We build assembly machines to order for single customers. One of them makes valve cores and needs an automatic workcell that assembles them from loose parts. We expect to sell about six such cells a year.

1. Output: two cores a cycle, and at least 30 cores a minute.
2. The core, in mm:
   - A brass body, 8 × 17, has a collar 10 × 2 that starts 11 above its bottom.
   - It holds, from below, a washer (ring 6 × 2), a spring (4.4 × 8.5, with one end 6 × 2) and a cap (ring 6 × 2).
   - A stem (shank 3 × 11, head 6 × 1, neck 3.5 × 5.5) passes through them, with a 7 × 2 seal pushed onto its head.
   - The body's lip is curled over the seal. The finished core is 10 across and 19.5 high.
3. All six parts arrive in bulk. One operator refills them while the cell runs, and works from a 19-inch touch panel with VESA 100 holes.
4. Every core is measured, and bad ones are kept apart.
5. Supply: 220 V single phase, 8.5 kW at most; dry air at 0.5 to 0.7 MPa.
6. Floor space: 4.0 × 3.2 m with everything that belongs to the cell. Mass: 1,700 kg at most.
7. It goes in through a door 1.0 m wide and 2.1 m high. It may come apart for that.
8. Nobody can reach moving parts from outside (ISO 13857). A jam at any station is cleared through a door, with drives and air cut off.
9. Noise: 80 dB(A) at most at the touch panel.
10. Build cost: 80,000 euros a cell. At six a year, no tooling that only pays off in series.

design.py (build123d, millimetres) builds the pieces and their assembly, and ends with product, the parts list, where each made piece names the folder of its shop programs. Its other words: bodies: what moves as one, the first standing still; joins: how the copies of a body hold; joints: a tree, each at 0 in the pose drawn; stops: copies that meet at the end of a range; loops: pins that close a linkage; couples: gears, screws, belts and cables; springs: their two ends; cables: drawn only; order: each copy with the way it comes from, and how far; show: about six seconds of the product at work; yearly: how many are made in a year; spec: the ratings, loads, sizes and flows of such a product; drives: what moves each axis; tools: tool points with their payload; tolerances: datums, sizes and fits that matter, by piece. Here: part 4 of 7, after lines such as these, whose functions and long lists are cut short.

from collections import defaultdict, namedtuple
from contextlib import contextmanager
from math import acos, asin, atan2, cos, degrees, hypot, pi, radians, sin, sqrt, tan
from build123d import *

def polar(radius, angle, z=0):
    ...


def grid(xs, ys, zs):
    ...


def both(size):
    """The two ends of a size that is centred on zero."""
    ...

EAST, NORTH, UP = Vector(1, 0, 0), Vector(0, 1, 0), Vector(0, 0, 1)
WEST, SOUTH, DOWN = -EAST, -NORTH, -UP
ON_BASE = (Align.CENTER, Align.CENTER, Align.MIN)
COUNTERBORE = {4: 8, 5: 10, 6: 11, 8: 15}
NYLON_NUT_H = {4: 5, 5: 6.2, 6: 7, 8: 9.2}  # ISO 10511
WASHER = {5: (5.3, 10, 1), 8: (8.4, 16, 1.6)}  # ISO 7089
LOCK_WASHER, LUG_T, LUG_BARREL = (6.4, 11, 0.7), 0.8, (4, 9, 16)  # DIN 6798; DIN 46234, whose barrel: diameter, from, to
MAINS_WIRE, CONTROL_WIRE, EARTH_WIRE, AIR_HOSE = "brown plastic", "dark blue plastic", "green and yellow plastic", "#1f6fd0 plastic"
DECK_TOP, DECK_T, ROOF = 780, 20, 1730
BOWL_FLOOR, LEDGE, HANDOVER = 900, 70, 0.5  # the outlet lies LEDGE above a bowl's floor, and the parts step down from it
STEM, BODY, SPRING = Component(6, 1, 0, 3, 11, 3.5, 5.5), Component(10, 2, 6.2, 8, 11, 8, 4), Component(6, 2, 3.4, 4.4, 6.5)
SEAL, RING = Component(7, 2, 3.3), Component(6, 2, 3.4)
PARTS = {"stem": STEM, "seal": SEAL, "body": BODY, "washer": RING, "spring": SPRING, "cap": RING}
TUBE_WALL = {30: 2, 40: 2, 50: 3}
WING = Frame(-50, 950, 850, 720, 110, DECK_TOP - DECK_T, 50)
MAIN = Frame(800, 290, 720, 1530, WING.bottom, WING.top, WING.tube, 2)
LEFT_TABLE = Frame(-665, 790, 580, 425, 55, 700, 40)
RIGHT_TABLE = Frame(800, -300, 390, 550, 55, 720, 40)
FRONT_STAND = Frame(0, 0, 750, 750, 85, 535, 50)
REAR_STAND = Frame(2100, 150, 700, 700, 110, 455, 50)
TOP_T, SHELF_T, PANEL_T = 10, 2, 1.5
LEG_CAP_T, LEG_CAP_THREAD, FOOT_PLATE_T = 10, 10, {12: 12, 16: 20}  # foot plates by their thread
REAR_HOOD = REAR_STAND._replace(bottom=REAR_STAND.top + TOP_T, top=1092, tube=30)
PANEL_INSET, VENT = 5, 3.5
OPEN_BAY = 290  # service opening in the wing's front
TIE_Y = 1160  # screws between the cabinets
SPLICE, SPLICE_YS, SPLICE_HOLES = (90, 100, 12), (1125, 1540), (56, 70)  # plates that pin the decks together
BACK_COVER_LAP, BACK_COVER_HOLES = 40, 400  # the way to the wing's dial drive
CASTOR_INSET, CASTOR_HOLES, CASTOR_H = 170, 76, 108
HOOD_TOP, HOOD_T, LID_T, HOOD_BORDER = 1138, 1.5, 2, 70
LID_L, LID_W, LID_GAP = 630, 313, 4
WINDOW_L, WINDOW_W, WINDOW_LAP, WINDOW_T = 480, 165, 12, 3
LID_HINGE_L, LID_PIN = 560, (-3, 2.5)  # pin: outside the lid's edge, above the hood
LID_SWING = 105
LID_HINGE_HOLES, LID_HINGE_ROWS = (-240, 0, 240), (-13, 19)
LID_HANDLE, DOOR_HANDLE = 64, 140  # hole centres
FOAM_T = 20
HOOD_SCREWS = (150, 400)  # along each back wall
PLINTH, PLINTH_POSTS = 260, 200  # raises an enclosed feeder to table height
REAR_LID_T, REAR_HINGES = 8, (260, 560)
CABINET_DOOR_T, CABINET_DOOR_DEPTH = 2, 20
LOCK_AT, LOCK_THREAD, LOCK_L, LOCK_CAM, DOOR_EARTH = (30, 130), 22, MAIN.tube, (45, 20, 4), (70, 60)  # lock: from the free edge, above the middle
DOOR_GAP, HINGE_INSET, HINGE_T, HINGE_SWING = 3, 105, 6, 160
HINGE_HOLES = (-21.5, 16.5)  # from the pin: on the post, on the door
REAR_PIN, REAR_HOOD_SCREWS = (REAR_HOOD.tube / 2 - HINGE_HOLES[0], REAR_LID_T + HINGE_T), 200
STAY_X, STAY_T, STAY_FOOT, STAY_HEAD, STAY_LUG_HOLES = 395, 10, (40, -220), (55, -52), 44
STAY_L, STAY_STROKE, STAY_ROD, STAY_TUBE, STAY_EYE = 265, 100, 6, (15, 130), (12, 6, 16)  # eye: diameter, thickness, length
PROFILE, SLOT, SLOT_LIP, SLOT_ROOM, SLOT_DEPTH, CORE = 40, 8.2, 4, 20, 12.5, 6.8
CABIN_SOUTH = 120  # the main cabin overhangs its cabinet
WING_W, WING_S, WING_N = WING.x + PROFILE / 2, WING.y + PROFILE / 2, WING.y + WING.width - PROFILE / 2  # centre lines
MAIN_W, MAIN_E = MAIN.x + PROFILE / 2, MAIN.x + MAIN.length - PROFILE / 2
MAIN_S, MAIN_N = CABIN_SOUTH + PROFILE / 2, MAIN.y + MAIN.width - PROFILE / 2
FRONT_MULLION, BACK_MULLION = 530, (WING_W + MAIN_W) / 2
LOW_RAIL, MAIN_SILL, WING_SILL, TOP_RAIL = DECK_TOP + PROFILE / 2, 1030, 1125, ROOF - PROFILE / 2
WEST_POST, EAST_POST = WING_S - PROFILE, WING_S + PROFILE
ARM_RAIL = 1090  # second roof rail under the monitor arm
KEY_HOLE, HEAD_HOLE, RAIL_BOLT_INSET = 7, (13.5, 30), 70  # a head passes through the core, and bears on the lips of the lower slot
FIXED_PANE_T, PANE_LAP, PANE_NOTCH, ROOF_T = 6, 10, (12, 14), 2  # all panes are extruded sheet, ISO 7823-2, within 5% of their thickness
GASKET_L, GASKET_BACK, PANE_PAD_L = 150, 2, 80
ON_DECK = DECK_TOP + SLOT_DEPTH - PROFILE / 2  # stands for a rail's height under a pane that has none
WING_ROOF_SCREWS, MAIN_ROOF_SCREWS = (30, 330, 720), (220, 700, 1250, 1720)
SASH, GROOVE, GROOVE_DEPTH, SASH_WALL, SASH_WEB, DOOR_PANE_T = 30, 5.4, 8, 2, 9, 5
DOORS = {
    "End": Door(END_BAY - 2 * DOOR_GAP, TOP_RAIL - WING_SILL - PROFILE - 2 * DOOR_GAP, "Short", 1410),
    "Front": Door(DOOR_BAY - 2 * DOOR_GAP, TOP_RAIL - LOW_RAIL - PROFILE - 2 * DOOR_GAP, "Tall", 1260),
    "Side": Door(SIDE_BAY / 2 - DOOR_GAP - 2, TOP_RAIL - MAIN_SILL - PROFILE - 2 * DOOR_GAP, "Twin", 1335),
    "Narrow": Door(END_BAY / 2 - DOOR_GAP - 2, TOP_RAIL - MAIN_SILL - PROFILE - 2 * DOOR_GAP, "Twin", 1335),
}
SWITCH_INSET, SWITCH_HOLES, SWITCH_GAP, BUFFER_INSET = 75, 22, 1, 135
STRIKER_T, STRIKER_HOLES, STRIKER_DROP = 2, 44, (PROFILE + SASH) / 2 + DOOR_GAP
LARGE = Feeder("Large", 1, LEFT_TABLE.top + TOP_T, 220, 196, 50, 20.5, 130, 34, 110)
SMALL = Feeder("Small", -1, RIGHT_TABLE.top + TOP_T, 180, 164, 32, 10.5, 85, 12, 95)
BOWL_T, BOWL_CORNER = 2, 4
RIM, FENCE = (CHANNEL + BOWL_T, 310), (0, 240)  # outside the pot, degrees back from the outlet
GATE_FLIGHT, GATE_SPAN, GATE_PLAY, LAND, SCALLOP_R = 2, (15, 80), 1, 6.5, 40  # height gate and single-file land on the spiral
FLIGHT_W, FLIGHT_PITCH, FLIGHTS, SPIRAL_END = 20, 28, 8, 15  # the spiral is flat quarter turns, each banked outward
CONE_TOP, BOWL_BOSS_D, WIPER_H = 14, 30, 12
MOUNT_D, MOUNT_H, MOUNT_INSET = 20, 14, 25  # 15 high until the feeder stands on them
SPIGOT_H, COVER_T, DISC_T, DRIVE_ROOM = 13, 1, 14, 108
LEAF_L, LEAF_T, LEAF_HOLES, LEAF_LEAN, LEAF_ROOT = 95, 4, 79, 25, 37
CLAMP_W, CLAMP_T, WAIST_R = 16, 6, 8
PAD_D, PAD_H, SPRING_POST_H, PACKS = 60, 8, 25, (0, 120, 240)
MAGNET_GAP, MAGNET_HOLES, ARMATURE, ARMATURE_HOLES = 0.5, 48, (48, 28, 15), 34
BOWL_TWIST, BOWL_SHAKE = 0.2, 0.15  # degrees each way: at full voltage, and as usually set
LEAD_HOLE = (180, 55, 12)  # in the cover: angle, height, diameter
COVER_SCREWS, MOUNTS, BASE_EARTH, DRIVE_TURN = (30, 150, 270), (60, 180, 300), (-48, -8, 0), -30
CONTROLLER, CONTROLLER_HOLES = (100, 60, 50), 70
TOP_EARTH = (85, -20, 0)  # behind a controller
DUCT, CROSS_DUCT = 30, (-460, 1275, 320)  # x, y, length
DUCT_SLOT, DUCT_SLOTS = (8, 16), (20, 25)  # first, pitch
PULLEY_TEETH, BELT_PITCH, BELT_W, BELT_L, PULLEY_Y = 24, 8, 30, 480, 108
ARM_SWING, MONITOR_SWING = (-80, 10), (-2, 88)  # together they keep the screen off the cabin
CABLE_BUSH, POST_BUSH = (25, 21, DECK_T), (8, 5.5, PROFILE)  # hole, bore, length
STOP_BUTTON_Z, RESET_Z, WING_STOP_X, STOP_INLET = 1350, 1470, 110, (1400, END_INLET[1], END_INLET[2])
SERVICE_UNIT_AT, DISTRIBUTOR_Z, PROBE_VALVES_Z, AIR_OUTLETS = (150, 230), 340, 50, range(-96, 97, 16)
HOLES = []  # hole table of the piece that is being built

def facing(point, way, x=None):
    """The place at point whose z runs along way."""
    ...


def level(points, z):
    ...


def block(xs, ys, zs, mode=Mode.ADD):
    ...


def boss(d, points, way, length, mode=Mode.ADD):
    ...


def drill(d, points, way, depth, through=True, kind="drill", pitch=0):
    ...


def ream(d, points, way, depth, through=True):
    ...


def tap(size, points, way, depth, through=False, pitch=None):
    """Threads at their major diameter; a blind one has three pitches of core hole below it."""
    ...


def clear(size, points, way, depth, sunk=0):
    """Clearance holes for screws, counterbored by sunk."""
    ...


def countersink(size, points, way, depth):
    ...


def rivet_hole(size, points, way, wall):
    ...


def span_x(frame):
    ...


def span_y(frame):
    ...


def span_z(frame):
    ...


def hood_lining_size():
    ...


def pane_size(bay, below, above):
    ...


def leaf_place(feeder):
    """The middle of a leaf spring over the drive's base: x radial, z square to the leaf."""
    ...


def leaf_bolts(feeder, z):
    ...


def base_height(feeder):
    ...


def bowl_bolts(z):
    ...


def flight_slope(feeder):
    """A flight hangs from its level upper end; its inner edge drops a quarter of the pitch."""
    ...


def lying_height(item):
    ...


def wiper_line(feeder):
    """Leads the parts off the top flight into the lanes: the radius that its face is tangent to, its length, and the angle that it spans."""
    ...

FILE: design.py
def make_service_unit():
    """Shut-off valve, filter-regulator with gauge, dump valve and pressure switch, G1/4; its back is y = 0."""
    with BuildPart() as unit:
        block(both(200), (-4, 0), both(30))
        block(both(160), (-58, -4), both(50))
        boss(44, [(-15, -31, -25)], DOWN, 95)  # filter bowl
        boss(36, [(-15, -31, 25)], UP, 50)  # regulator
        boss(40, [(-15, -58, 0)], SOUTH, 18)  # gauge
        block((25, 55), (-46, -16), (25, 70))  # dump valve's coil
        clear(5, grid(both(184), [-4], [0]), NORTH, 4)
    return unit.part


def make_shutoff_knob():
    with BuildPart() as knob:
        boss(40, [(-58, -58, 0)], SOUTH, 22)
        fillet(knob.edges().sort_by(Axis.Y)[0], 5)
    return knob.part


def make_air_distributor():
    with BuildPart() as manifold:
        block(both(240), (0, 25), both(25))
        boss(14, grid(AIR_OUTLETS, [25], [0]), NORTH, 14)  # push-in fittings
        clear(5, grid(both(224), [0], [0]), NORTH, 25)
    return manifold.part


# ---------------------------------------------------------------- Layout: places, bodies, joins and order of assembly

PLACES, PLACE_OF, STANDARD, THREADS = defaultdict(list), {}, {}, {}
SPOTS = defaultdict(lambda: defaultdict(set))
BODIES = defaultdict(list, frame=[])
JOINS, JOINTS, STOPS, LOOPS, COUPLES, DRIVES, TOOLS, SPRINGS, CABLES, ORDER = ([] for _ in range(10))
ORIGINS, CARRIERS, BENCHES = [Location()], ["frame"], [ORDER]


@contextmanager
def pushed(stack, item):
    stack.append(item)
    yield
    stack.pop()


def within(place):
    """What follows is measured from this place."""
    return pushed(ORIGINS, ORIGINS[-1] * place)


def riding(body):
    """What follows moves with this body."""
    return pushed(CARRIERS, body)


def world(point):
    return (ORIGINS[-1] * Pos(Vector(point))).position


def heading(way):
    return world(way) - world((0, 0, 0))


def listed(vector, digits=4):
    return [round(v, digits) + 0 for v in vector]


def step(names, way, travel, then=None):
    legs = then if isinstance(then, list) else [then]
    move = {"path": [listed(heading(way) * travel), *[listed(heading(leg)) for leg in legs]]} if then else {"from": listed(heading(way), 6), "travel": travel}
    BENCHES[-1].append({"put": names, **move})


@contextmanager
def group(name, way=UP, travel=300, then=None):
    """What follows is built on the bench and then fitted as one."""
    steps = []
    with pushed(BENCHES, steps):
        yield
    BENCHES[-1].append({"group": name, "steps": steps})
    step(["@" + name], way, travel, then)


def copy_of(name, place, body=None):
    PLACES[name].append(ORIGINS[-1] * place)
    copy = f"{name}-{len(PLACES[name])}"
    PLACE_OF[copy] = PLACES[name][-1]
    BODIES[body or CARRIERS[-1]].append(copy)
    return copy


def put_all(name, places, way=UP, travel=60, then=None):
    names = [copy_of(name, place) for place in places]
    step(names, way, travel, then)
    return names


def put(name, place=Location(), way=UP, travel=60, **joined):
    """One copy; a keyword such as weld=[copies] joins it to what is there."""
    copy, = put_all(name, [place], way, travel)
    JOINS.extend([copy, other, how] for how, others in joined.items() for other in others)
    return copy


def put_unit(parts, place=Location(), way=UP, travel=60):
    """The parts of one bought unit, each as (piece, body, place in the unit)."""
    names = [copy_of(name, place * (own[0] if own else Location()), body) for name, body, *own in parts]
    step(names, way, travel)
    return names


def spot(copy, feature, size, points, way, *rest):
    """Marks holes on a copy's piece."""
    back = PLACE_OF[copy].inverse()
    own = lambda p: (back * Pos(world(p))).position
    key = (feature, size, tuple(listed(own(way) - own((0, 0, 0)), 6)), *rest)
    SPOTS[copy.rpartition("-")[0]][key].update(tuple(listed(own(p), 3)) for p in points)


def standard(name, norm):
    STANDARD[name] = {"bought": f"{norm} {name.split()[-1]}"}
    return name


def screws(size, length, points, way, head="Cap", then=None, travel=None):
    """Screws whose heads bear at points and whose shanks run along way."""
    name = standard(f"{head} screw M{size}x{length}", {"Cap": "ISO4762", "Button": "ISO7380", "Countersunk": "ISO10642", "Set": "ISO4026"}[head])
    return put_all(name, [facing(p, -way) for p in points], -way, travel or length + 15, then)


def lock_nuts(size, points, way):
    return put_all(standard(f"Lock nut M{size}", "ISO4035"), [facing(p, way) for p in points], way, 25)


def nylon_nuts(size, points, way, travel=25, then=None):
    return put_all(standard(f"Nylon nut M{size}", "ISO10511"), [facing(p, way) for p in points], way, travel, then)


def washers(size, points, way, travel=25):
    """Gives the points on their far faces."""
    put_all(standard(f"Washer M{size}", "ISO7089"), [facing(p, way) for p in points], way, travel)
    return [Vector(p) + way * WASHER[size][2] for p in points]


def rivet_nuts(size, member, points, way, frame):
    """Set in the wall of one of a frame's tubes, after coating."""
    wall = TUBE_WALL[frame.tube]
    spot(member, rivet_hole, size, points, way, wall)
    for nut in put_all(f"Rivet nut M{size}" if wall > 2 else f"Thin wall rivet nut M{size}", [facing(p, way) for p in points], -way, 25):
        JOINS.append([nut, member, "stake"])  # its own neck is upset with a setting tool


def dowels(d, length, points, way, seat):
    pins = put_all(standard(f"Dowel {d}x{length}", "ISO2338"), [facing(p, way) for p in points], way, length + 10)
    JOINS.extend([pin, seat, "press"] for pin in pins)
    return pins


def earth_stud(point, out, along, length=12):
    """A screw that holds nothing but a lug, on a washer that bites through the coat. Gives the place where the wire leaves."""
    with within(facing(point, out, along)):
        put("Serrated washer", travel=20)
        put("Earth lug", Pos(0, 0, LOCK_WASHER[2]), travel=20)
        screws(6, length, [(0, 0, LOCK_WASHER[2] + LUG_T)], DOWN)
    return Vector(point) + along * LUG_BARREL[2] + out * (LOCK_WASHER[2] + (LUG_T + LUG_BARREL[0]) / 2)


def snap_grommet(name, sheet, point, out):
    put(name, facing(point, -out), out, 20, snap=[sheet])


def joint(name, kind, point, axis, span=None, **more):
    """A joint on the present body; the body that it moves has the joint's name."""
    JOINTS.append({"name": name, "type": kind, "on": CARRIERS[-1], "moves": name, "at": listed(world(point)), "axis": listed(heading(axis), 6), **({"range": list(span)} if span else {}), **more})


def drive(name, by, rated, peak, speed):
    DRIVES.append({"joint": name, "by": list(by), "rated": rated, "peak": peak, "speed": speed})


def loop(d, stations, finish="black rubber"):
    """A free cable or hose through (body, point, direction)."""
    CABLES.append({"d": d, "finish": finish, "through": [[body, listed(world(p), 2), listed(heading(Vector(way).normalized()))] for body, p, way in stations]})


def laid(corners, radius, body="frame"):
    """Stations along straight runs with rounded corners."""
    corners = [Vector(c) for c in corners]
    ways = [(b - a).normalized() for a, b in zip(corners, corners[1:])]
    stations = [(body, corners[0], ways[0])]
    for corner, before, after in zip(corners[1:], ways, ways[1:]):
        lead = max(radius * tan(radians(before.get_angle(after)) / 2), 2)
        stations += [(body, corner - before * lead, before), (body, corner + after * lead, after)]
    return stations + [(body, corners[-1], ways[-1])]


def cable(d, corners, finish="black rubber", start_on=None):
    (body, *start), *rest = laid(corners, 4 * d, CARRIERS[-1])
    loop(d, [(start_on or body, *start), *rest], finish)


def copies(name, piece):
    """A piece at each of its places; its threads are taken from the hole table."""
    THREADS[name] = [{"male": h.kind == "stud", "d": h.d, "pitch": h.pitch, "from": listed(h.at), "to": listed(h.at + h.way * h.depth)} for h in HOLES if h.kind in ("tap", "stud")]
    HOLES.clear()
    return [place * piece for place in PLACES[name]]


def made(material, finish, **more):
    return {"material": material, "finish": finish, **more}


def bought(name, material, finish, grams, **more):
    return {"bought": name, "material": material, "finish": finish, "grams": grams, **more}


def entry(name, piece):
    threads = {"threads": THREADS[name]} if THREADS.get(name) else {}
    return {**piece, **threads} if "bought" in piece else {"folder": name.lower().replace(" ", "_"), **piece, **threads}


DECK_BENCHES = {}  # the steps that each deck goes through on its trestles


def wall_place(start, out):
    """For a plate that stands up from start with its z along out."""
    return facing(start, out, UP.cross(out))


def weld_frame(name, frame, leg=None, drilled=None, shelf=True):
    """Legs with two tiers of rails between them. The copies come back by (kind, column, row, tier); drilled names those that have holes."""
    half, square, part = frame.tube / 2, frame.length == frame.width, {}
    xs = (half, frame.length - half)
    ys = [half + k * (span_y(frame) + frame.tube) for k in range(frame.bays + 1)]

    def member(key, plain, *place, **joined):
        part[key] = put((drilled or {}).get(key, plain), *place, **joined)

    for j, y in enumerate(ys):
        for i, x in enumerate(xs):
            member(("leg", i, j), leg or f"{name} leg", Pos(x, y, frame.bottom) * Rot(0, 0, 90 if j == frame.bays else 180 * (1 - i)))
            if leg:
                put("Leg cap", Pos(x, y, frame.top - LEG_CAP_T), weld=[part["leg", i, j]])
    for tier, z in enumerate((frame.bottom + half, frame.top - half)):
        way = UP if tier else DOWN
        for j, y in enumerate(ys):
            member(("x", 0, j, tier), f"{name} rail" if square else f"{name} x rail", facing((frame.tube, y, z), EAST, UP), way, weld=[part["leg", 0, j], part["leg", 1, j]])
        for j, y in enumerate(ys[:-1]):
            for i, x in enumerate(xs):
                member(("y", i, j, tier), f"{name} rail" if square else f"{name} y rail", facing((x, y + half, z), NORTH, UP), way, weld=[part["leg", i, j], part["leg", i, j + 1]])
            if shelf and not tier:  # stitch welded, a little below the tops of the rails
                part["shelf", j] = put(f"{name} shelf", Pos(frame.tube, y + half, z + half - SHELF_T - 1.5 * TUBE_WALL[frame.tube]), weld=[part["y", i, j, 0] for i in (0, 1)])
    part["feet"] = grid(xs, ys, [0])
    part["legs"] = [part["leg", i, j] for i in (0, 1) for j in range(len(ys))]
    return part


def fit_feet(frame, part):
    kind, thread = ("Table", 12) if frame.tube == LEFT_TABLE.tube else ("Stand", 16)
    seats = level(part["feet"], frame.bottom - FOOT_PLATE_T[thread])
    for seat, leg in zip(seats, part["legs"]):
        put(f"{kind} foot plate", Pos(seat), DOWN, weld=[leg])
    lock_nuts(thread, seats, DOWN)
    for point in part["feet"]:
        put_unit([(f"{kind} foot", None)] + [("Foot pad", None)] * (kind == "Stand"), Pos(point), DOWN, 100)


def weld_panel(name, frame, corner, out, rails):
    start = Vector(*corner, frame.bottom + frame.tube) - out * (PANEL_INSET + PANEL_T)
    return put(name, wall_place(start, out), out, weld=rails)


def rails_of(part, *key):
    return [part[(*key, tier)] for tier in (0, 1)]


def fit_castors(frame, part):
    for j, y, turn in ((0, frame.tube / 2, 90), (frame.bays, frame.width - frame.tube / 2, -90)):
        for x in (CASTOR_INSET, frame.length - CASTOR_INSET):
            with within(Pos(x, y, frame.bottom) * Rot(0, 0, turn)):
                rivet_nuts(6, part["x", 0, j, 0], grid([0], both(CASTOR_HOLES), [0]), UP, frame)
                put_unit([("Castor fork", None), ("Castor wheel", None)], way=DOWN)  # it swivels and rolls when the feet are wound up
                screws(6, 16, grid([0], both(CASTOR_HOLES), [-4]), UP)


@contextmanager
def deck(name, frame, part, south):
    """The dial and its drive are fitted on trestles, and then the deck is lifted onto its cabinet."""
    with group(name.lower(), UP, 400):
        top = put(name, Pos(frame.x, south, frame.top))  # cut from plate that is sold ground flat
        DECK_BENCHES[top] = BENCHES[-1]
        yield
    with within(Pos(frame.x, frame.y)):
        spot(top, countersink, 10, level(part["feet"], DECK_TOP), DOWN, DECK_T)
        screws(10, 30, level(part["feet"], DECK_TOP), DOWN, "Countersunk")


def cabinets():
    t, ties = WING.tube, grid([MAIN.x], [TIE_Y], (MAIN.bottom + MAIN.tube / 2, MAIN.top - MAIN.tube / 2))
    with group("wing cabinet"), within(Pos(WING.x, WING.y)):
        drilled = {key: name for k in (0, 1) for key, name in ((("leg", k, 1), "Cover leg"), (("x", 0, k, 0), "Wing castor rail"), (("y", 1, 0, k), "Wing tie rail"))}
        wing = weld_frame("Wing", WING, "Cabinet leg", drilled)
        put("Wing mullion", Pos(1.5 * t + OPEN_BAY, t / 2, WING.bottom + t) * Rot(0, 0, -90), SOUTH, weld=rails_of(wing, "x", 0, 0))
        weld_panel("Wing front panel", WING, (2 * t + OPEN_BAY, 0), SOUTH, rails_of(wing, "x", 0, 0))
        weld_panel("Wing end panel", WING, (0, WING.width - t), WEST, rails_of(wing, "y", 0, 0))
        fit_feet(WING, wing)
        fit_castors(WING, wing)
    with group("main cabinet", EAST):
        with within(Pos(MAIN.x, MAIN.y)):
            drilled = {key: name for k in (0, 1) for key, name in (
                (("leg", 1, k), "Hinge leg"), (("x", 0, 2 * k, 0), "Main castor rail"), (("y", 0, 1, k), "Main tie rail"), (("y", 1, k, 1), "Main catch rail"))}
            main = weld_frame("Main", MAIN, "Cabinet leg", drilled)
            weld_panel("Main end panel", MAIN, (t, 0), SOUTH, rails_of(main, "x", 0, 0))
            weld_panel("Supply panel", MAIN, (MAIN.length - t, MAIN.width), NORTH, rails_of(main, "x", 0, 2))
            weld_panel("Main side panel", MAIN, (0, t + span_y(MAIN)), WEST, rails_of(main, "y", 0, 0))
            fit_feet(MAIN, main)
            fit_castors(MAIN, main)
        for rail, tie in zip(rails_of(main, "y", 0, 1), ties):
            rivet_nuts(8, rail, [tie], EAST, MAIN)
    for rail, tie, out in zip(rails_of(wing, "y", 1, 0), ties, (DOWN, UP)):
        screws_in_tube(8, 20, rail, [tie], EAST, WING, out * t)
    return wing, main


def screws_in_tube(size, length, member, points, way, frame, then=None):
    """Their heads pass through one wall of a tube, and bear on the other, whose outer face holds the points."""
    wall = TUBE_WALL[frame.tube]
    spot(member, clear, size, points, -way, wall)
    spot(member, drill, COUNTERBORE[size], [p - way * frame.tube for p in points], way, wall)
    screws(size, length, [p - way * wall for p in points], way, then=then, travel=frame.tube + length)


def back_cover(wing):
    t, lap = WING.tube, BACK_COVER_LAP
    with within(wall_place((WING.x + WING.length - t, WING.y + WING.width, WING.bottom + t), NORTH)):
        rows = [grid([x], [span_z(WING) / 2 + y for y in both(BACK_COVER_HOLES)], [0]) for x in (span_x(WING) + t / 2, -t / 2)]
        for i, points in enumerate(rows):
            rivet_nuts(5, wing["leg", i, 1], points, DOWN, WING)
        spot(put("Wing back cover", Pos(-lap, -lap)), clear, 6, sum(rows, []), UP, PANEL_T)
        screws(5, 12, level(sum(rows, []), PANEL_T), DOWN, "Button")


def deck_under(point):
    return "Wing deck-1" if world(point).X < MAIN.x else "Main deck-1"


def bolt_down(size, length, points, then=None):
    """Screws into the deck; z = 0 is its top."""
    screws(size, length, points, DOWN, then=then)
    for point in level(points, 0):
        spot(deck_under(point), tap, size, [point], DOWN, DECK_T, True)


def pin_down(points, d=8, length=24):
    """Dowels into the deck. The bare foot is screwed down, set true to a master nest and reamed together with the deck, 0.02 under the pin;
    then it is numbered for its place, and its own holes are opened to 0.02 over."""
    for point in level(points, 0):
        spot(deck_under(point), ream, d - 0.02, [point], DOWN, DECK_T)
    for seat in sorted({deck_under(point) for point in level(points, 0)}):
        dowels(d, length, [p for p in level(points, -length / 2) if deck_under(p) == seat], UP, seat)


def splice_decks():
    for y in SPLICE_YS:
        with within(Pos(MAIN.x, y, DECK_TOP)):
            put("Deck splice")
            bolt_down(8, 25, grid(*map(both, SPLICE_HOLES), [SPLICE[2]]))
            pin_down(grid(both(SPLICE_HOLES[0]), [0], [0]))


def table(name, frame, top, place, way=UP):
    with within(place), group(top[:-4].lower(), way):
        part = weld_frame(name, frame)
        part["top"] = put(top, Pos(0, 0, frame.top), weld=[part["x", 0, j, 1] for j in (0, 1)])
        fit_feet(frame, part)
    return part


def stand(side, frame, bowl, inset):
    with group(f"{side.lower()} stand"):
        with within(Pos(frame.x, frame.y)):
            drilled = {("x", 0, j, 1): "Rear stand bolt rail" for j in (0, 1) if side == "Rear"}
            part = weld_frame(f"{side} stand", frame, drilled=drilled, shelf=side == "Front")
            top = put(f"{side} stand top", Pos(inset, inset, frame.top), weld=[part["x", 0, j, 1] for j in (0, 1)])
        with within(Pos(*bowl)):
            posts = [put(f"{side} plinth post", Pos(p), weld=[top]) for p in grid(both(PLINTH_POSTS), both(PLINTH_POSTS), [frame.top + TOP_T])]
            put(f"{side} plinth", Pos(-PLINTH / 2, -PLINTH / 2, LEFT_TABLE.top), weld=posts)
        if side == "Rear":
            bridge_pedestal(top)
        with within(Pos(frame.x, frame.y)):
            fit_feet(frame, part)


def front_hood():
    side, floor = FRONT_STAND.length, FRONT_STAND.top
    with group("front hood", UP, 700):
        front = put("Hood front", Pos(0, 0, floor))
        back = put("Hood back", Pos(0, 0, floor), EAST + NORTH, weld=[front])
        with within(Pos(side / 2, side / 2)):
            put("Hood top", Pos(0, 0, HOOD_TOP - LID_T), weld=[front, back])
            for turn in (0, 90, 180, 270):
                with within(Rot(0, 0, turn)):
                    start = (-hood_lining_size()[0] / 2, HOOD_T + FOAM_T - side / 2, floor + TOP_T + 2)
                    put("Hood port lining" if turn == 90 else "Hood lining", wall_place(start, SOUTH), DOWN, 620, glue=[back if turn in (90, 180) else front])
        front_lids()
    for points, way in ((grid([side], HOOD_SCREWS, [floor + TOP_T / 2]), WEST), (grid(HOOD_SCREWS, [side], [floor + TOP_T / 2]), SOUTH)):
        screws(4, 10, points, way, "Button")
        spot("Front stand top-1", tap, 4, [p + way * HOOD_T for p in points], way, 10)


def front_lids():
    for name, turn in (("near lid", 0), ("far lid", 180)):
        with within(Pos(FRONT_STAND.length / 2, FRONT_STAND.width / 2) * Rot(0, 0, turn) * Pos(0, -LID_GAP / 2 - LID_W, HOOD_TOP)):
            with riding(name), group(name, UP, 50):
                lid = put("Hood lid")
                put("Lid window", Pos(-WINDOW_L / 2 - WINDOW_LAP, (LID_W - WINDOW_W) / 2 - WINDOW_LAP, -WINDOW_T), DOWN, glue=[lid])  # elastic tape
                fit_handle("Lid handle", LID_HANDLE, Pos(0, LID_W - 30, LID_T), lid, LID_T)
            hinge = put_unit([("Lid hinge base", None), ("Lid hinge flap", name)], Pos(0, *LID_PIN))
            for body, sheet, y, z in zip(("frame", name), ("Hood top-1", lid), LID_HINGE_ROWS, (0, LID_T)):
                holes = grid(LID_HINGE_HOLES, [LID_PIN[0] + y], [z])
                spot(sheet, clear, 4, holes, DOWN, LID_T)
                with riding(body):
                    screws(4, 10, level(holes, z + 1), DOWN, "Button")
                    nylon_nuts(4, level(holes, z - LID_T), DOWN)
            joint(name, "hinge", (0, *LID_PIN), EAST, (0, LID_SWING), holds_by="hand")  # open, it leans past centre on the hinge's stop
            STOPS.append({"joint": name, "at": LID_SWING, "between": hinge})
            STOPS.append({"joint": name, "at": 0, "between": [lid, "Hood top-1"]})


def fit_handle(name, centres, place, leaf, thickness):
    with within(place):
        put(name)
        spot(leaf, clear, 5, grid(both(centres), [0], [0]), DOWN, thickness)
        screws(5, {2: 10, 8: 16, 30: 40}[thickness], grid(both(centres), [0], [-thickness]), UP, "Button")


def rear_hood():
    hood, t = REAR_HOOD, REAR_HOOD.tube
    rows = [grid((REAR_HOOD_SCREWS, hood.length - REAR_HOOD_SCREWS), [y], [hood.bottom]) for y in (t / 2, hood.width - t / 2)]
    with within(Pos(hood.x, hood.y)):
        with group("rear hood", UP, 700):
            drilled = {("x", 0, j, 0): "Rear hood foot rail" for j in (0, 1)} | {("x", 0, 0, 1): "Rear hood hinge rail"}
            part = weld_frame("Rear hood", hood, drilled=drilled, shelf=False)
            put("Stay hanger", wall_place((STAY_X, REAR_PIN[0], hood.top + REAR_PIN[1]), EAST), weld=[part["x", 0, 0, 1]])
            walls = [((t, 0), SOUTH, ("x", 0, 0)), ((hood.length, t), EAST, ("y", 1, 0)), ((hood.length - t, hood.width), NORTH, ("x", 0, 1)), ((0, hood.width - t), WEST, ("y", 0, 0))]
            panels = [weld_panel("Rear port panel" if out == WEST else "Rear hood panel", hood, corner, out, rails_of(part, *key)) for corner, out, key in walls]
            for (corner, out, _), panel in zip(walls, panels):
                start = Vector(*corner, hood.bottom + t) - out * (PANEL_INSET + PANEL_T + FOAM_T)
                put("Rear port lining" if out == WEST else "Rear hinge lining" if out == SOUTH else "Rear lining", wall_place(start, out), -out, glue=[panel])
            for j, points in enumerate(rows):
                rivet_nuts(5, part["x", 0, j, 0], points, UP, hood)
        for j, points in enumerate(rows, 1):  # from below
            screws_in_tube(5, 25, f"Rear stand bolt rail-{j}", level(points, REAR_STAND.top), UP, REAR_STAND)
            spot("Rear stand top-1", clear, 6, points, DOWN, TOP_T)
    return part


def lid_stay():
    """The gas spring leaves 5 N on the shut lid's handle, and lifts the lid from 28 degrees on. It is pinned with the lid open"""
    foot, head, z = Vector(STAY_FOOT), Vector(STAY_HEAD), STAY_T + NYLON_NUT_H[6] + STAY_EYE[1] / 2 + 0.2
    way, pushed_in = (head - foot).normalized(), STAY_L - (head - foot).length
    pin_face = z + STAY_EYE[1] / 2 + 0.2
    nylon_nuts(6, level([foot], STAY_T), UP)  # lock the pivot screws against their brackets
    rod, tube = put_unit([("Gas spring rod", "stay rod"), ("Gas spring tube", "stay tube", Pos(-pushed_in, 0))], facing(foot + UP * z, UP, way))
    screws(6, 20, level([foot], pin_face), DOWN)
    with riding("rear lid"):
        screws(6, 20, level([head], pin_face), DOWN)
        nylon_nuts(6, level([head], STAY_T + NYLON_NUT_H[6]), DOWN)
        put("Stay lug", way=DOWN)
    joint("stay rod", "hinge", foot + UP * z, UP)
    with riding("stay rod"):
        joint("stay tube", "slide", (foot + head) / 2 + UP * z, way, (0, round(pushed_in, 2)))
    STOPS.append({"joint": "stay tube", "at": round(pushed_in, 2), "between": [rod, tube]})
    LOOPS.append({"between": ["stay tube", "rear lid"], "at": listed(world(head + UP * z)), "axis": listed(heading(UP))})
    spread = degrees(acos((foot.length**2 + head.length**2 - STAY_L**2) / (2 * foot.length * head.length)))
    return [tube, rod], round(spread - foot.get_angle(head), 1)


def rear_lid(rails):
    pin, top = REAR_PIN
    fixed, moving = (grid(REAR_HINGES, [pin + offset], [top]) for offset in HINGE_HOLES)
    lug = grid([STAY_X + STAY_T / 2], [pin + STAY_HEAD[0] + y for y in both(STAY_LUG_HOLES)], [REAR_LID_T])
    with within(Pos(REAR_HOOD.x, REAR_HOOD.y, REAR_HOOD.top)):
        with within(wall_place((STAY_X, pin, top), EAST)):
            stay, swing = lid_stay()
        rivet_nuts(5, rails[0], level(fixed, 0), DOWN, REAR_HOOD)
        strip = put("Rear lid strip")
        with riding("rear lid"):
            with group("rear lid"):
                lid = put("Rear lid", Pos(0, pin + DOOR_GAP / 2))
                fit_handle("Lid handle", LID_HANDLE, Pos(REAR_HOOD.length / 2, REAR_HOOD.width - 60, REAR_LID_T), lid, REAR_LID_T)
                for x in REAR_HINGES:
                    put_unit([("Black hinge base", "frame"), ("Black hinge flap", None)], facing((x, pin, REAR_LID_T), UP, NORTH))
                screws(5, 25, moving, DOWN)
                nylon_nuts(5, washers(5, level(moving, 0), DOWN), DOWN)
            screws(5, 16, washers(5, lug, UP), DOWN, "Button")
        screws(5, 25, fixed, DOWN)
        spot(strip, clear, 6, level(fixed, REAR_LID_T), DOWN, REAR_LID_T)
        spot(lid, clear, 6, level(moving, REAR_LID_T) + lug, DOWN, REAR_LID_T)
        joint("rear lid", "hinge", (REAR_HINGES[0], pin, top), EAST, (0, swing), holds_by=stay)
        STOPS.append({"joint": "rear lid", "at": 0, "between": [lid, rails[1]]})


def cabinet_door(name, main, row, swing):
    """In the main cabinet's back, hung on the leg at its south side; it opens until it meets the rear stand."""
    t, width, height = MAIN.tube, span_y(MAIN), span_z(MAIN)
    with within(facing((MAIN.x + MAIN.length, MAIN.y + t + row * (width + t), MAIN.bottom + t), EAST, NORTH)):
        pins, lock = grid([DOOR_GAP / 2], (HINGE_INSET, height - HINGE_INSET), [0]), Pos(width - LOCK_AT[0], height / 2 + LOCK_AT[1])
        rivet_nuts(5, main["leg", 1, row], [pin + EAST * HINGE_HOLES[0] for pin in pins], DOWN, MAIN)
        rivet_nuts(5, main["y", 1, row, 1], [(width - 80, height, -t / 2 - 2)], NORTH, MAIN)
        catch = put("Cabinet catch", facing((width - 80, height, -t / 2), NORTH, WEST), SOUTH)
        screws(5, 30, [(width - 80, height - 20, -t / 2 - 2)], NORTH)
        with group(name, UP, 100), riding(name):
            door = put("Cabinet door", Pos(width / 2, height / 2) * Rot(180, 0, 0))
            fit_handle("Door handle", DOOR_HANDLE, Pos(width - 40, height / 2) * Rot(0, 0, 90), door, CABINET_DOOR_T)
            holes = fit_hinges(name, pins)
            spot(door, clear, 5, holes, DOWN, CABINET_DOOR_T)
            nylon_nuts(5, level(holes, -CABINET_DOOR_T), DOWN)
            with within(lock):
                door_lock(f"{name} lock", door)
            strap = earth_stud((*DOOR_EARTH, -CABINET_DOOR_T), DOWN, NORTH)
            nylon_nuts(6, level([DOOR_EARTH], 0), UP)
            spot(door, clear, 6, level([DOOR_EARTH], 0), DOWN, CABINET_DOOR_T)
        hang(name, pins, swing, after={f"{name} lock": 90})
        with within(lock):
            lock_cam(f"{name} lock")
        STOPS.append({"joint": name, "at": 0, "between": [door, catch]})
        strap = world(strap)
    earth, slack = earth_terminal(3 + row), strap + (-160, 0, 110)
    loop(4, [(name, strap, UP), *laid([slack, (earth.X + 220, slack.Y, slack.Z), (earth.X + 150, earth.Y, earth.Z), earth], 16)], EARTH_WIRE)


def door_lock(name, door):
    spot(door, drill, LOCK_THREAD + 0.4, [(0, 0, 0)], DOWN, CABINET_DOOR_T)
    unit = put_unit([("Lock housing", None), ("Lock barrel", name)], travel=70)
    put("Lock ring", facing((0, 0, -CABINET_DOOR_T), DOWN), DOWN, 70)
    joint(name, "hinge", (0, 0, -LOCK_L / 2), UP, (0, 90), holds_by=unit)  # by its own detent spring
    STOPS.extend({"joint": name, "at": end, "between": unit} for end in (0, 90))


def lock_cam(name):
    """Only a key turns it out from behind the cabinet's leg. It is fitted with the door open; the shut door leaves only the way through the wing"""
    back, at = -LOCK_L - LOCK_CAM[2] - 0.1, world((0, 0, 0))
    with riding(name):
        put_all("Lock cam", [Pos(0, 0, back)], DOWN, 60, [(TIE_Y - 15 - at.Y, 260 - at.Z, 0), DOWN * 800, EAST * WING.width])
        screws(6, 12, [(0, 0, back)], UP)


def fit_hinges(name, pins):
    """On a door that runs along +x from its pins, with its outer face on z = 0. Gives the holes that the door needs."""
    for pin in pins:
        put_unit([("Hinge base", "frame"), ("Hinge flap", name)], Pos(pin))
    holes = [pin + EAST * HINGE_HOLES[1] for pin in pins]
    screws(5, 16, level(holes, HINGE_T), DOWN, "Button")
    return holes


def hang(name, pins, swing, **more):
    """On upright pins a door stays where it is left."""
    screws(5, 16, [pin + (HINGE_HOLES[0], 0, HINGE_T) for pin in pins], DOWN, "Button")
    joint(name, "hinge", pins[0] + UP * HINGE_T, SOUTH, (0, swing), **more)


DOOR_SWITCHES = []
BAYS = (  # between two posts, from below: height, rail, the pane that stands on it; the wing's low end bay stands open for its tracks, and is not guarded
    ((WING_W, WING_N), (WING_W, WING_S), [(LOW_RAIL, "End base rail", None), (WING_SILL, "End rail", None)]),
    ((WING_W, WING_S), (FRONT_MULLION, WING_S), [(LOW_RAIL, "Door base rail", None)]),
    ((FRONT_MULLION, WING_S), (MAIN_W, WING_S), [(LOW_RAIL, "Narrow rail", "Narrow lower pane"), (WING_SILL, "Narrow rail", "Narrow upper pane")]),
    ((MAIN_W, WEST_POST), (MAIN_W, MAIN_S), [(ON_DECK, None, "West guard"), (MAIN_SILL, "Side rail", None)]),
    ((MAIN_W, MAIN_S), (MAIN_E, MAIN_S), [(LOW_RAIL, "End base rail", "South guard"), (MAIN_SILL, "End rail", None)]),
    ((MAIN_E, MAIN_S), (MAIN_E, EAST_POST), [(ON_DECK, None, "East guard"), (MAIN_SILL, "Long rail", "Side upper pane")]),
    ((MAIN_E, EAST_POST), (MAIN_E, MAIN_N), [(LOW_RAIL, "Side base rail", "Side lower pane"), (MAIN_SILL, "Side rail", None)]),
    ((MAIN_E, MAIN_N), (MAIN_W, MAIN_N), [(LOW_RAIL, "End base rail", "North guard"), (MAIN_SILL, "End rail", "End pane")]),
    ((MAIN_W, MAIN_N), (MAIN_W, WING_N), [(LOW_RAIL, "Corner rail", "Corner pane")]),
    ((MAIN_W, WING_N), (BACK_MULLION, WING_N), [(LOW_RAIL, "Back base rail", "Back pane")]),
    ((BACK_MULLION, WING_N), (WING_W, WING_N), [(LOW_RAIL, "Back base rail", "Back pane")]),
)
Doorway = namedtuple("Doorway", "kind post along out swing")
DOORWAYS = {  # each opens until it meets what stands before it; the three behind the front sound cover open fully once that is unscrewed
    "wing end door": Doorway("End", (WING_W, WING_N), SOUTH, WEST, HINGE_SWING),
    "wing front door": Doorway("Front", (FRONT_MULLION, WING_S), WEST, SOUTH, 22),
    "west left door": Doorway("Side", (MAIN_W, WEST_POST), SOUTH, WEST, 7.5),
    "west right door": Doorway("Side", (MAIN_W, MAIN_S), NORTH, WEST, 7.5),
    "south left door": Doorway("Narrow", (MAIN_W, MAIN_S), EAST, SOUTH, 130),
    "south right door": Doorway("Narrow", (MAIN_E, MAIN_S), WEST, SOUTH, 105),
    "east left door": Doorway("Side", (MAIN_E, EAST_POST), NORTH, EAST, 105),
    "east right door": Doorway("Side", (MAIN_E, MAIN_N), SOUTH, EAST, HINGE_SWING),
}


def hammer_nuts(points, out, along):
    """Dropped into a slot that runs along, and turned a quarter."""
    for point in points:
        put("Hammer nut", facing(point, out, along), out, 20)
        BENCHES[-1][-1]["turn"] = {"at": listed(world(point)), "axis": listed(heading(out), 6), "angle": 90}


def slide_in_rail(name, start, end, holders, way, travel):
    """A rail between two profiles, on button screws in its core whose heads slide along their slots."""
    along = (end - start).normalized()
    faces = ((start + along * PROFILE / 2, along), (end - along * PROFILE / 2, -along))
    with group(f"{name.lower()} {len(PLACES[name]) + 1}", way, travel):
        rail = put(name, facing(faces[0][0], along, UP))
        for (face, inward), holder in zip(faces, holders):
            if holder:
                screws(8, 20, [face - inward * SLOT_LIP], inward, "Button")
                spot(rail, tap, 8, [face], inward, 22)
                spot(holder, drill, KEY_HOLE, [face - inward * PROFILE], inward, PROFILE)
    return rail


def cabin_posts():
    posts = {}
    for name, corners in (
        ("Wing corner post", [(WING_W, WING_S, 0), (WING_W, WING_N, -90)]),
        ("Wing mullion post", [(FRONT_MULLION, WING_S, 0), (BACK_MULLION, WING_N, 180)]),
        ("Inner corner post", [(MAIN_W, WING_S, 0), (MAIN_W, WING_N, -90)]),
        ("Main corner post", [(MAIN_W, MAIN_S, 0), (MAIN_E, MAIN_S, 90), (MAIN_E, MAIN_N, 180), (MAIN_W, MAIN_N, -90)]),
        ("West side post", [(MAIN_W, WEST_POST, 0)]),
        ("East side post", [(MAIN_E, EAST_POST, 0)]),
    ):
        for x, y, turn in corners:
            posts[x, y] = put(name, Pos(x, y, DECK_TOP) * Rot(0, 0, turn))
    spot(posts[MAIN_W, WING_S], drill, KEY_HOLE, [(MAIN_W, WING.y, MAIN_SILL)], NORTH, PROFILE)
    lead = Vector(MAIN_E - PROFILE / 2, EAST_POST, STOP_BUTTON_Z)  # of the emergency stop
    spot(posts[MAIN_E, EAST_POST], drill, POST_BUSH[0], [lead], EAST, PROFILE)
    fit_bush("Post bush", posts[MAIN_E, EAST_POST], lead, WEST)
    return posts


def glaze(pane, width, height):
    """Lengths of gasket on the upright edges take up the slot's play."""
    put("Pane pad", Pos(width / 2, height), NORTH, 15, glue=[pane])
    for y in (height / 4, 3 * height / 4) if height > 3 * GASKET_L else (height / 2,):
        for x, out in ((0, WEST), (width, EAST)):
            put("Pane gasket", facing((x, y, FIXED_PANE_T / 2), UP, -out), out, 15, clamp=[pane])


def cabin_tier(posts, tier):
    """Tier 0: base rails; 1: low panes and sills; 2: the panes that reach the roof."""
    for a, b, rails in BAYS:
        for k, (z, name, pane) in enumerate(rails, 1):
            start, end = Vector(*a, z), Vector(*b, z)
            along = (end - start).normalized()
            if name and tier == (0 if z == LOW_RAIL else 1):
                rail = slide_in_rail(name, start, end, (posts[a], posts[b]), UP, ROOF - z)
            if name and tier == 0 and "base" in name:
                bolts = [start + along * RAIL_BOLT_INSET, end - along * RAIL_BOLT_INSET]
                spot(rail, drill, HEAD_HOLE[0], level(bolts, z + PROFILE / 2), DOWN, HEAD_HOLE[1])
                with within(Pos(0, 0, DECK_TOP)):
                    bolt_down(8, 20, level(bolts, SLOT_LIP), UP * 25)
            if pane and tier == (2 if k == len(rails) else 1):
                corner = Vector(*a, z + PROFILE / 2 - SLOT_DEPTH) + along * (PROFILE / 2 - PANE_LAP) - along.cross(UP) * FIXED_PANE_T / 2
                with group(f"{pane.lower()} {len(PLACES[pane]) + 1}", UP, ROOF - z), within(wall_place(corner, along.cross(UP))):
                    glaze(put(pane), *pane_size((end - start).length - PROFILE, z, rails[k][0] if k < len(rails) else TOP_RAIL))


def roof_frame(posts):
    """The roof frame is built on the bench, lowered over the panes and screwed into the posts."""
    top, rails = lambda x, y: Vector(x, y, TOP_RAIL), {}
    with group("roof frame", UP, 100):
        for side, x in (("west", MAIN_W), ("east", MAIN_E)):
            rails[side] = put(f"Roof {side} rail", facing(top(x, CABIN_SOUTH), NORTH, UP))
        for y, name in ((MAIN_N, "Roof cross rail"), (ARM_RAIL, "Roof arm rail"), (WING_S, "Roof arm rail"), (MAIN_S, "Roof cross rail")):
            rails[y] = slide_in_rail(name, top(MAIN_W, y), top(MAIN_E, y), (rails["west"], rails["east"]), SOUTH, y - CABIN_SOUTH + PROFILE)
        for side, y in (("back", WING_N), ("front", WING_S)):
            rails[side] = slide_in_rail(f"Roof {side} rail", top(WING_W - PROFILE, y), top(MAIN_W, y), (None, rails["west"]), SOUTH, y - CABIN_SOUTH + PROFILE)
        rails["end"] = slide_in_rail("Roof cross rail", top(WING_W, WING_N), top(WING_W, WING_S), (rails["back"], rails["front"]), WEST, 2 * PROFILE)
        for side, end, way in (("front", top(WING_W, WING_S), WEST), ("back", top(WING_W, WING_N), WEST), ("west", top(MAIN_W, MAIN_S), SOUTH),
                               ("east", top(MAIN_E, MAIN_S), SOUTH), ("west", top(MAIN_W, MAIN_N), NORTH), ("east", top(MAIN_E, MAIN_N), NORTH)):
            put("Profile cap", facing(end + way * PROFILE / 2, way, UP), way, 20, press=[rails[side]])
    for (x, y), post in posts.items():
        side = {MAIN_W: "west", MAIN_E: "east"}.get(x) or {WING_S: "front", WING_N: "back"}[y]
        spot(rails[side], drill, HEAD_HOLE[0], [(x, y, ROOF)], DOWN, HEAD_HOLE[1])
        spot(post, tap, 8, [(x, y, ROOF - PROFILE)], DOWN, 22)
    screws(8, 20, level(posts, ROOF - PROFILE + SLOT_LIP), DOWN, then=UP * 25)
    return rails


def roof_sheets():
    for name, corner, points, along in (
        ("Wing roof", (WING.x, WING.y), grid(WING_ROOF_SCREWS, (WING_S, WING_N), [ROOF]), EAST),
        ("Main roof", (MAIN.x, CABIN_SOUTH), grid((MAIN_W, MAIN_E), MAIN_ROOF_SCREWS, [ROOF]), NORTH),
    ):
        hammer_nuts(points, UP, along)
        roof = put(name, Pos(*corner, ROOF))
        screws(5, 10, level(points, ROOF + ROOF_T), DOWN, "Button")
        spot(roof, clear, 5, points, UP, ROOF_T)


def door_place(way):
    """The middle of a door's hinged edge, and 1 if its y points up: one hinged on the right is one hinged on the left, upside down."""
    middle = TOP_RAIL - PROFILE / 2 - DOOR_GAP - DOORS[way.kind].height / 2
    return facing(Vector(*way.post, middle) + way.along * (PROFILE / 2 + DOOR_GAP) + way.out * PROFILE / 2, way.out, way.along), round(way.out.cross(way.along).Z)


def switch_seat(way):
    place, up = door_place(way)
    return Vector(DOORS[way.kind].width - SWITCH_INSET, up * (TOP_RAIL - place.position.Z), -PROFILE)


def door_switch(way):
    """The door shuts on a stop of its own, which is given back, and never touches the switch."""
    (place, up), seat = door_place(way), switch_seat(way)
    beside = seat + WEST * (BUFFER_INSET - SWITCH_INSET)
    holes = [seat + EAST * x for x in both(SWITCH_HOLES)] + [beside]
    with within(place):
        hammer_nuts(holes, DOWN, EAST)
        put("Door switch", facing(seat, UP, EAST * up), DOWN, 30)
        stop = put("Door stop", facing(beside, UP, EAST * up), DOWN, 30)
        screws(5, 20, [hole + DOWN * 12 for hole in holes], UP)
        DOOR_SWITCHES.append((world(seat + Vector(0, -STRIKER_DROP * up, -12)), heading(DOWN)))
    return stop

def glazed_door(name, way, stop):
    kind, (place, up), seat = way.kind, door_place(way), switch_seat(way)
    (width, height, stile, handle_z), middle = DOORS[kind], place.position.Z
    with within(place):
        pins = grid([-DOOR_GAP / 2], both(height - 2 * HINGE_INSET), [0])
        hammer_nuts([pin + EAST * HINGE_HOLES[0] for pin in pins], UP, NORTH)
        with group(name, UP, 40), riding(name):
            edge = SASH - GROOVE_DEPTH + 1
            put(f"{kind} door pane", Pos(edge, edge - height / 2 - up, -(SASH + DOOR_PANE_T) / 2))
            ends = zip((SASH, width - SASH), both(height - SASH), (EAST, WEST), (SOUTH, NORTH))
            bars = [put(f"{kind} door rail", facing((x, y, -SASH / 2), along, -out), out, 30) for x, y, along, out in ends]
            stiles = []
            for piece, x, inward in (("hinge", SASH / 2, EAST), ("left" if up > 0 else "right", width - SASH / 2, WEST)):
                stiles.append(put(f"{stile} {piece} stile", facing((x, -height / 2, -SASH / 2), NORTH, inward), -inward, 30))
                cores = grid([x], both(height - SASH), [-SASH / 2])
                screws(6, 35, [c - inward * SASH_WEB / 2 for c in cores], inward)
                spot(stiles[-1], drill, COUNTERBORE[6], [c - inward * SASH / 2 for c in cores], inward, SASH_WALL)
                spot(stiles[-1], clear, 6, [c - inward * SASH / 2 for c in cores], inward, SASH)
                spot(bars[0], tap, 6, [cores[0] + inward * SASH / 2], inward, 18)
            fit_handle("Door handle", DOOR_HANDLE, Pos(width - SASH / 2, up * (handle_z - middle)) * Rot(0, 0, 90), stiles[1], SASH)
            with within(Pos(seat.X, seat.Y - STRIKER_DROP * up, -SASH)):
                put("Door striker", Pos(0, 0, -STRIKER_T), DOWN, 20)
                screws(4, 8, grid(both(STRIKER_HOLES), [0], [-STRIKER_T]), UP, "Button")  # their sockets are then plugged against tampering
                spot(bars[up > 0], tap, 4, grid(both(STRIKER_HOLES), [0], [0]), UP, 7.5)
            spot(stiles[0], tap, 5, fit_hinges(name, pins), DOWN, 17)
        hang(name, pins, way.swing, **({"after": {"monitor arm": ARM_SWING[0]}} if name == "south left door" else {}))  # the monitor hangs before this one
        STOPS.append({"joint": name, "at": 0, "between": [bars[up > 0], stop]})


RIMS = {}


def bowl(part, feeder):
    """TIG welded from the floor up, and tooled for its part; the outlet runs along +x."""
    size, s, item = feeder.name, feeder.hand, PARTS[part]
    with group(f"{part} bowl weldment", UP, 120):
        pot = put(f"{size} bowl")
        put("Bowl hub" if feeder is LARGE else "Bowl boss", Pos(0, 0, BOWL_T), travel=LEDGE, weld=[pot])
        put(f"{size} bowl cone", travel=LEDGE, weld=[pot])
        for k in reversed(range(-1, FLIGHTS)):  # the last lies level
            place = Pos(0, 0, LEDGE - FLIGHT_PITCH * max(k, 0) / 4) * Rot(0, 0, s * (SPIRAL_END + 90 * k)) * Rot(-s * flight_slope(feeder) * (k >= 0), 0, 0)
            kind = {FLIGHTS - 1: "first flight", 0: "narrow flight"}.get(k, "flight")
            flight = put(f"{size} {kind}", place * Pos(0, 0, -BOWL_T), travel=LEDGE, weld=[pot])
            if k == GATE_FLIGHT:
                put(f"{size} height gate", Pos(0, 0, lying_height(item) + GATE_PLAY + BOWL_T) * place * Pos(0, 0, -BOWL_T), travel=LEDGE, weld=[pot])
        ledge = put("Body ledge" if item is BODY else f"{size} ledge", Pos(0, 0, LEDGE - BOWL_T), weld=[pot])
        radius, length, span = wiper_line(feeder)
        put(f"{size} wiper", Rot(0, 0, s * (90 + FENCE[1] + span + 1.5)) * wall_place((radius - BOWL_T, min(0, -s * length), LEDGE), EAST), weld=[flight])
        for wall in (f"{size if item.d == RING.d else part.capitalize()} divider", f"{size} fence"):
            put(wall, Pos(0, 0, LEDGE), weld=[ledge])
        RIMS[part] = put(f"{size} rim", Pos(0, 0, LEDGE), weld=[ledge])
        if feeder is SMALL:
            put("Bowl skirt", way=DOWN, travel=LEDGE, weld=[ledge])


def bowl_feeder(part, feeder, top):
    """Stands on the plate top, which is z = 0. Gives the magnet's lead as two points: the coil, and outside the cover."""
    name, size, s, floor = f"{part} bowl", feeder.name, feeder.hand, MOUNT_H + base_height(feeder)
    over = Pos(0, 0, DRIVE_ROOM) * Rot(180, 0, 0)
    packs = [Rot(0, 0, angle) * leaf_place(feeder) for angle in PACKS]
    mounts = [polar(feeder.base_d / 2 - MOUNT_INSET, a, -floor) for a in MOUNTS]

    def clamp():
        put(f"{size} clamp bar", Pos(0, -s * LEAF_HOLES / 2, LEAF_T / 2), travel=15)
        screws(6, 20, leaf_bolts(feeder, LEAF_T / 2 + CLAMP_T), DOWN)

    with within(Pos(0, 0, floor) * Rot(0, 0, DRIVE_TURN * s)):
        with group(f"{name} drive", UP, 450):
            put(f"{size} drive base")
            put_all("Rubber mount", [Pos(p) for p in mounts], DOWN, 30)
            magnet, armature = put_unit([("Drive magnet", None, Pos(0, 0, PAD_H)), ("Armature", name, over * Pos(0, 0, PAD_H))])
            screws(6, 20, grid([0], both(MAGNET_HOLES), [PAD_H + 8]), DOWN)
            earth = earth_stud(BASE_EARTH, UP, NORTH)
            leaves = []
            for pack in packs:
                with within(pack):
                    leaves.append(put(f"{size} leaf spring", Pos(0, 0, -LEAF_T / 2), travel=15))
                    SPRINGS.append({"copy": leaves[-1], "from": ["frame", listed(world((0, -s * LEAF_HOLES / 2, 0)))], "to": [name, listed(world((0, s * LEAF_HOLES / 2, 0)))]})
                    clamp()
            with riding(name):
                with within(over):
                    put(f"{size} top disc", way=DOWN)
                    screws(5, 30, grid(both(ARMATURE_HOLES), [0], [-DISC_T]), UP, "Countersunk")
                for pack in packs:
                    with within(over * pack):
                        clamp()
            cover = put(f"{size} drive cover", Pos(0, 0, -SPIGOT_H), travel=150)
            snap_grommet("Lead grommet", cover, polar(feeder.cover_d / 2, LEAD_HOLE[0], LEAD_HOLE[1] - SPIGOT_H), polar(1, LEAD_HOLE[0]))
            for angle in COVER_SCREWS:
                screws(4, 8, [polar(feeder.cover_d / 2, angle, -SPIGOT_H / 2)], -polar(1, angle), "Button")
        spot(top, clear, 6, mounts, DOWN, TOP_T)
        for mount in level(mounts, -floor - TOP_T):
            nylon_nuts(6, [mount], DOWN, 60)
        joint(name, "hinge", (0, 0, DRIVE_ROOM / 2), UP, both(2 * BOWL_TWIST))  # the leaves flex, and lift it 0.08 as it twists: 3 g, and 1.7 g or more square to the spiral
        drive(name, (magnet, armature), 4, 6, 95)
        loop(2.5, [("frame", (-ARMATURE[0] / 2, 0, 36), WEST), ("frame", (-46, 20, 20), DOWN), ("frame", earth, SOUTH)], EARTH_WIRE)
        lead = [world(polar(r, LEAD_HOLE[0], LEAD_HOLE[1] - SPIGOT_H)) for r in (ARMATURE[0] / 2, feeder.base_d / 2 + 15)]
    with riding(name), within(Pos(0, 0, BOWL_FLOOR - feeder.table)):
        bowl(part, feeder)
        screws(10, 35, [(0, 0, CONE_TOP + BOWL_T)], DOWN)
        if feeder is LARGE:
            screws(6, 35, bowl_bolts(CONE_TOP + BOWL_T), DOWN)
    return lead


def controller(place, top, bonded=False):
    """Gives its output lead as two points, and its two sockets, through which mains and run bus are looped. One on each top earths it."""
    with within(place):
        put_unit([("Controller", None), ("Controller rocker", None)])
        screws(4, 10, grid([0], both(CONTROLLER_HOLES), [2]), DOWN, "Button")
        spot(top, tap, 4, grid([0], both(CONTROLLER_HOLES), [0]), DOWN, TOP_T, True)
        if bonded:
            spot(top, tap, 6, [TOP_EARTH], DOWN, TOP_T, True)
            lug = earth_stud(TOP_EARTH, UP, WEST, 8)
            loop(2.5, [("frame", lug, WEST), ("frame", (CONTROLLER[0] / 2, lug.Y, 8), WEST)], EARTH_WIRE)
        return [world((CONTROLLER[0] / 2 + x, 0, 15)) for x in (8, 40)], *(world((-CONTROLLER[0] / 2 - 16, y, 15)) for y in (15, -15))


def loop_through(outputs, start, along):
    """Plugged leads join a row of controllers through the trunking, whose top begins at start; it holds no terminal or joint.
    Gives the corners of the two end leads, down into the trunking."""
    first, pitch = DUCT_SLOTS
    ways = []
    for k, plug in enumerate(sorted((plug for output in outputs for plug in output[1:]), key=along.dot)):
        at = (plug - start).dot(along)
        slot = start + along * (first + pitch * round((at + (8 if k % 2 else -8) - first) / pitch))
        ways.append([plug, slot + UP * 36, slot + DOWN * (DUCT - 7)])
    for out, back in zip(ways[1::2], ways[2::2]):
        loop(7, laid(out + back[::-1], 21))
    return ways[0], ways[-1]


def table_ducts(left, right):
    z = LARGE.table - DUCT / 2
    for name, place, way, rails in (
        ("Left duct", Pos(LEFT_TABLE.x - DUCT / 2, LEFT_TABLE.y - DUCT, z) * Rot(0, 0, 90), WEST, [t["y", 0, 0, 1] for t in left]),
        ("Right duct", Pos(RIGHT_TABLE.x, RIGHT_TABLE.y - DUCT / 2, SMALL.table - DUCT / 2), SOUTH, [t["x", 0, 0, 1] for t in right]),
    ):
        put(name, place * Rot(-90, 0, 0), way, glue=rails)
    put("Front duct", Pos(LEFT_TABLE.x, LEFT_TABLE.y - DUCT / 2, z) * Rot(-90, 0, 0), SOUTH, 20, glue=[left[0]["x", 0, 0, 1]])
    put("Cross duct", Pos(*CROSS_DUCT[:2], z + DUCT), glue=[left[1]["top"]])


LOOMS, LINKS = [], []  # where a cable starts on its way to the terminal row, or to an IO-Link port: diameter, corners


def deck_hole(point, side=UP):
    """Lined with a bush, which is pushed in from one side."""
    spot(deck_under(point), drill, CABLE_BUSH[0], level([point], 0), DOWN, DECK_T)
    with pushed(BENCHES, DECK_BENCHES[deck_under(point)]):
        fit_bush("Cable bush", deck_under(point), level([point], min(0, side.Z * DECK_T))[0], side)


def fit_bush(name, wall, point, out):
    put(name, facing(point, -out), out, 45, press=[wall])


def belt_slot(length, points, way, depth):
    with Locations(*[facing(p, way, EAST) for p in points]):
        Box(length, BELT_W + 14, depth, align=ON_BASE, mode=Mode.SUBTRACT)
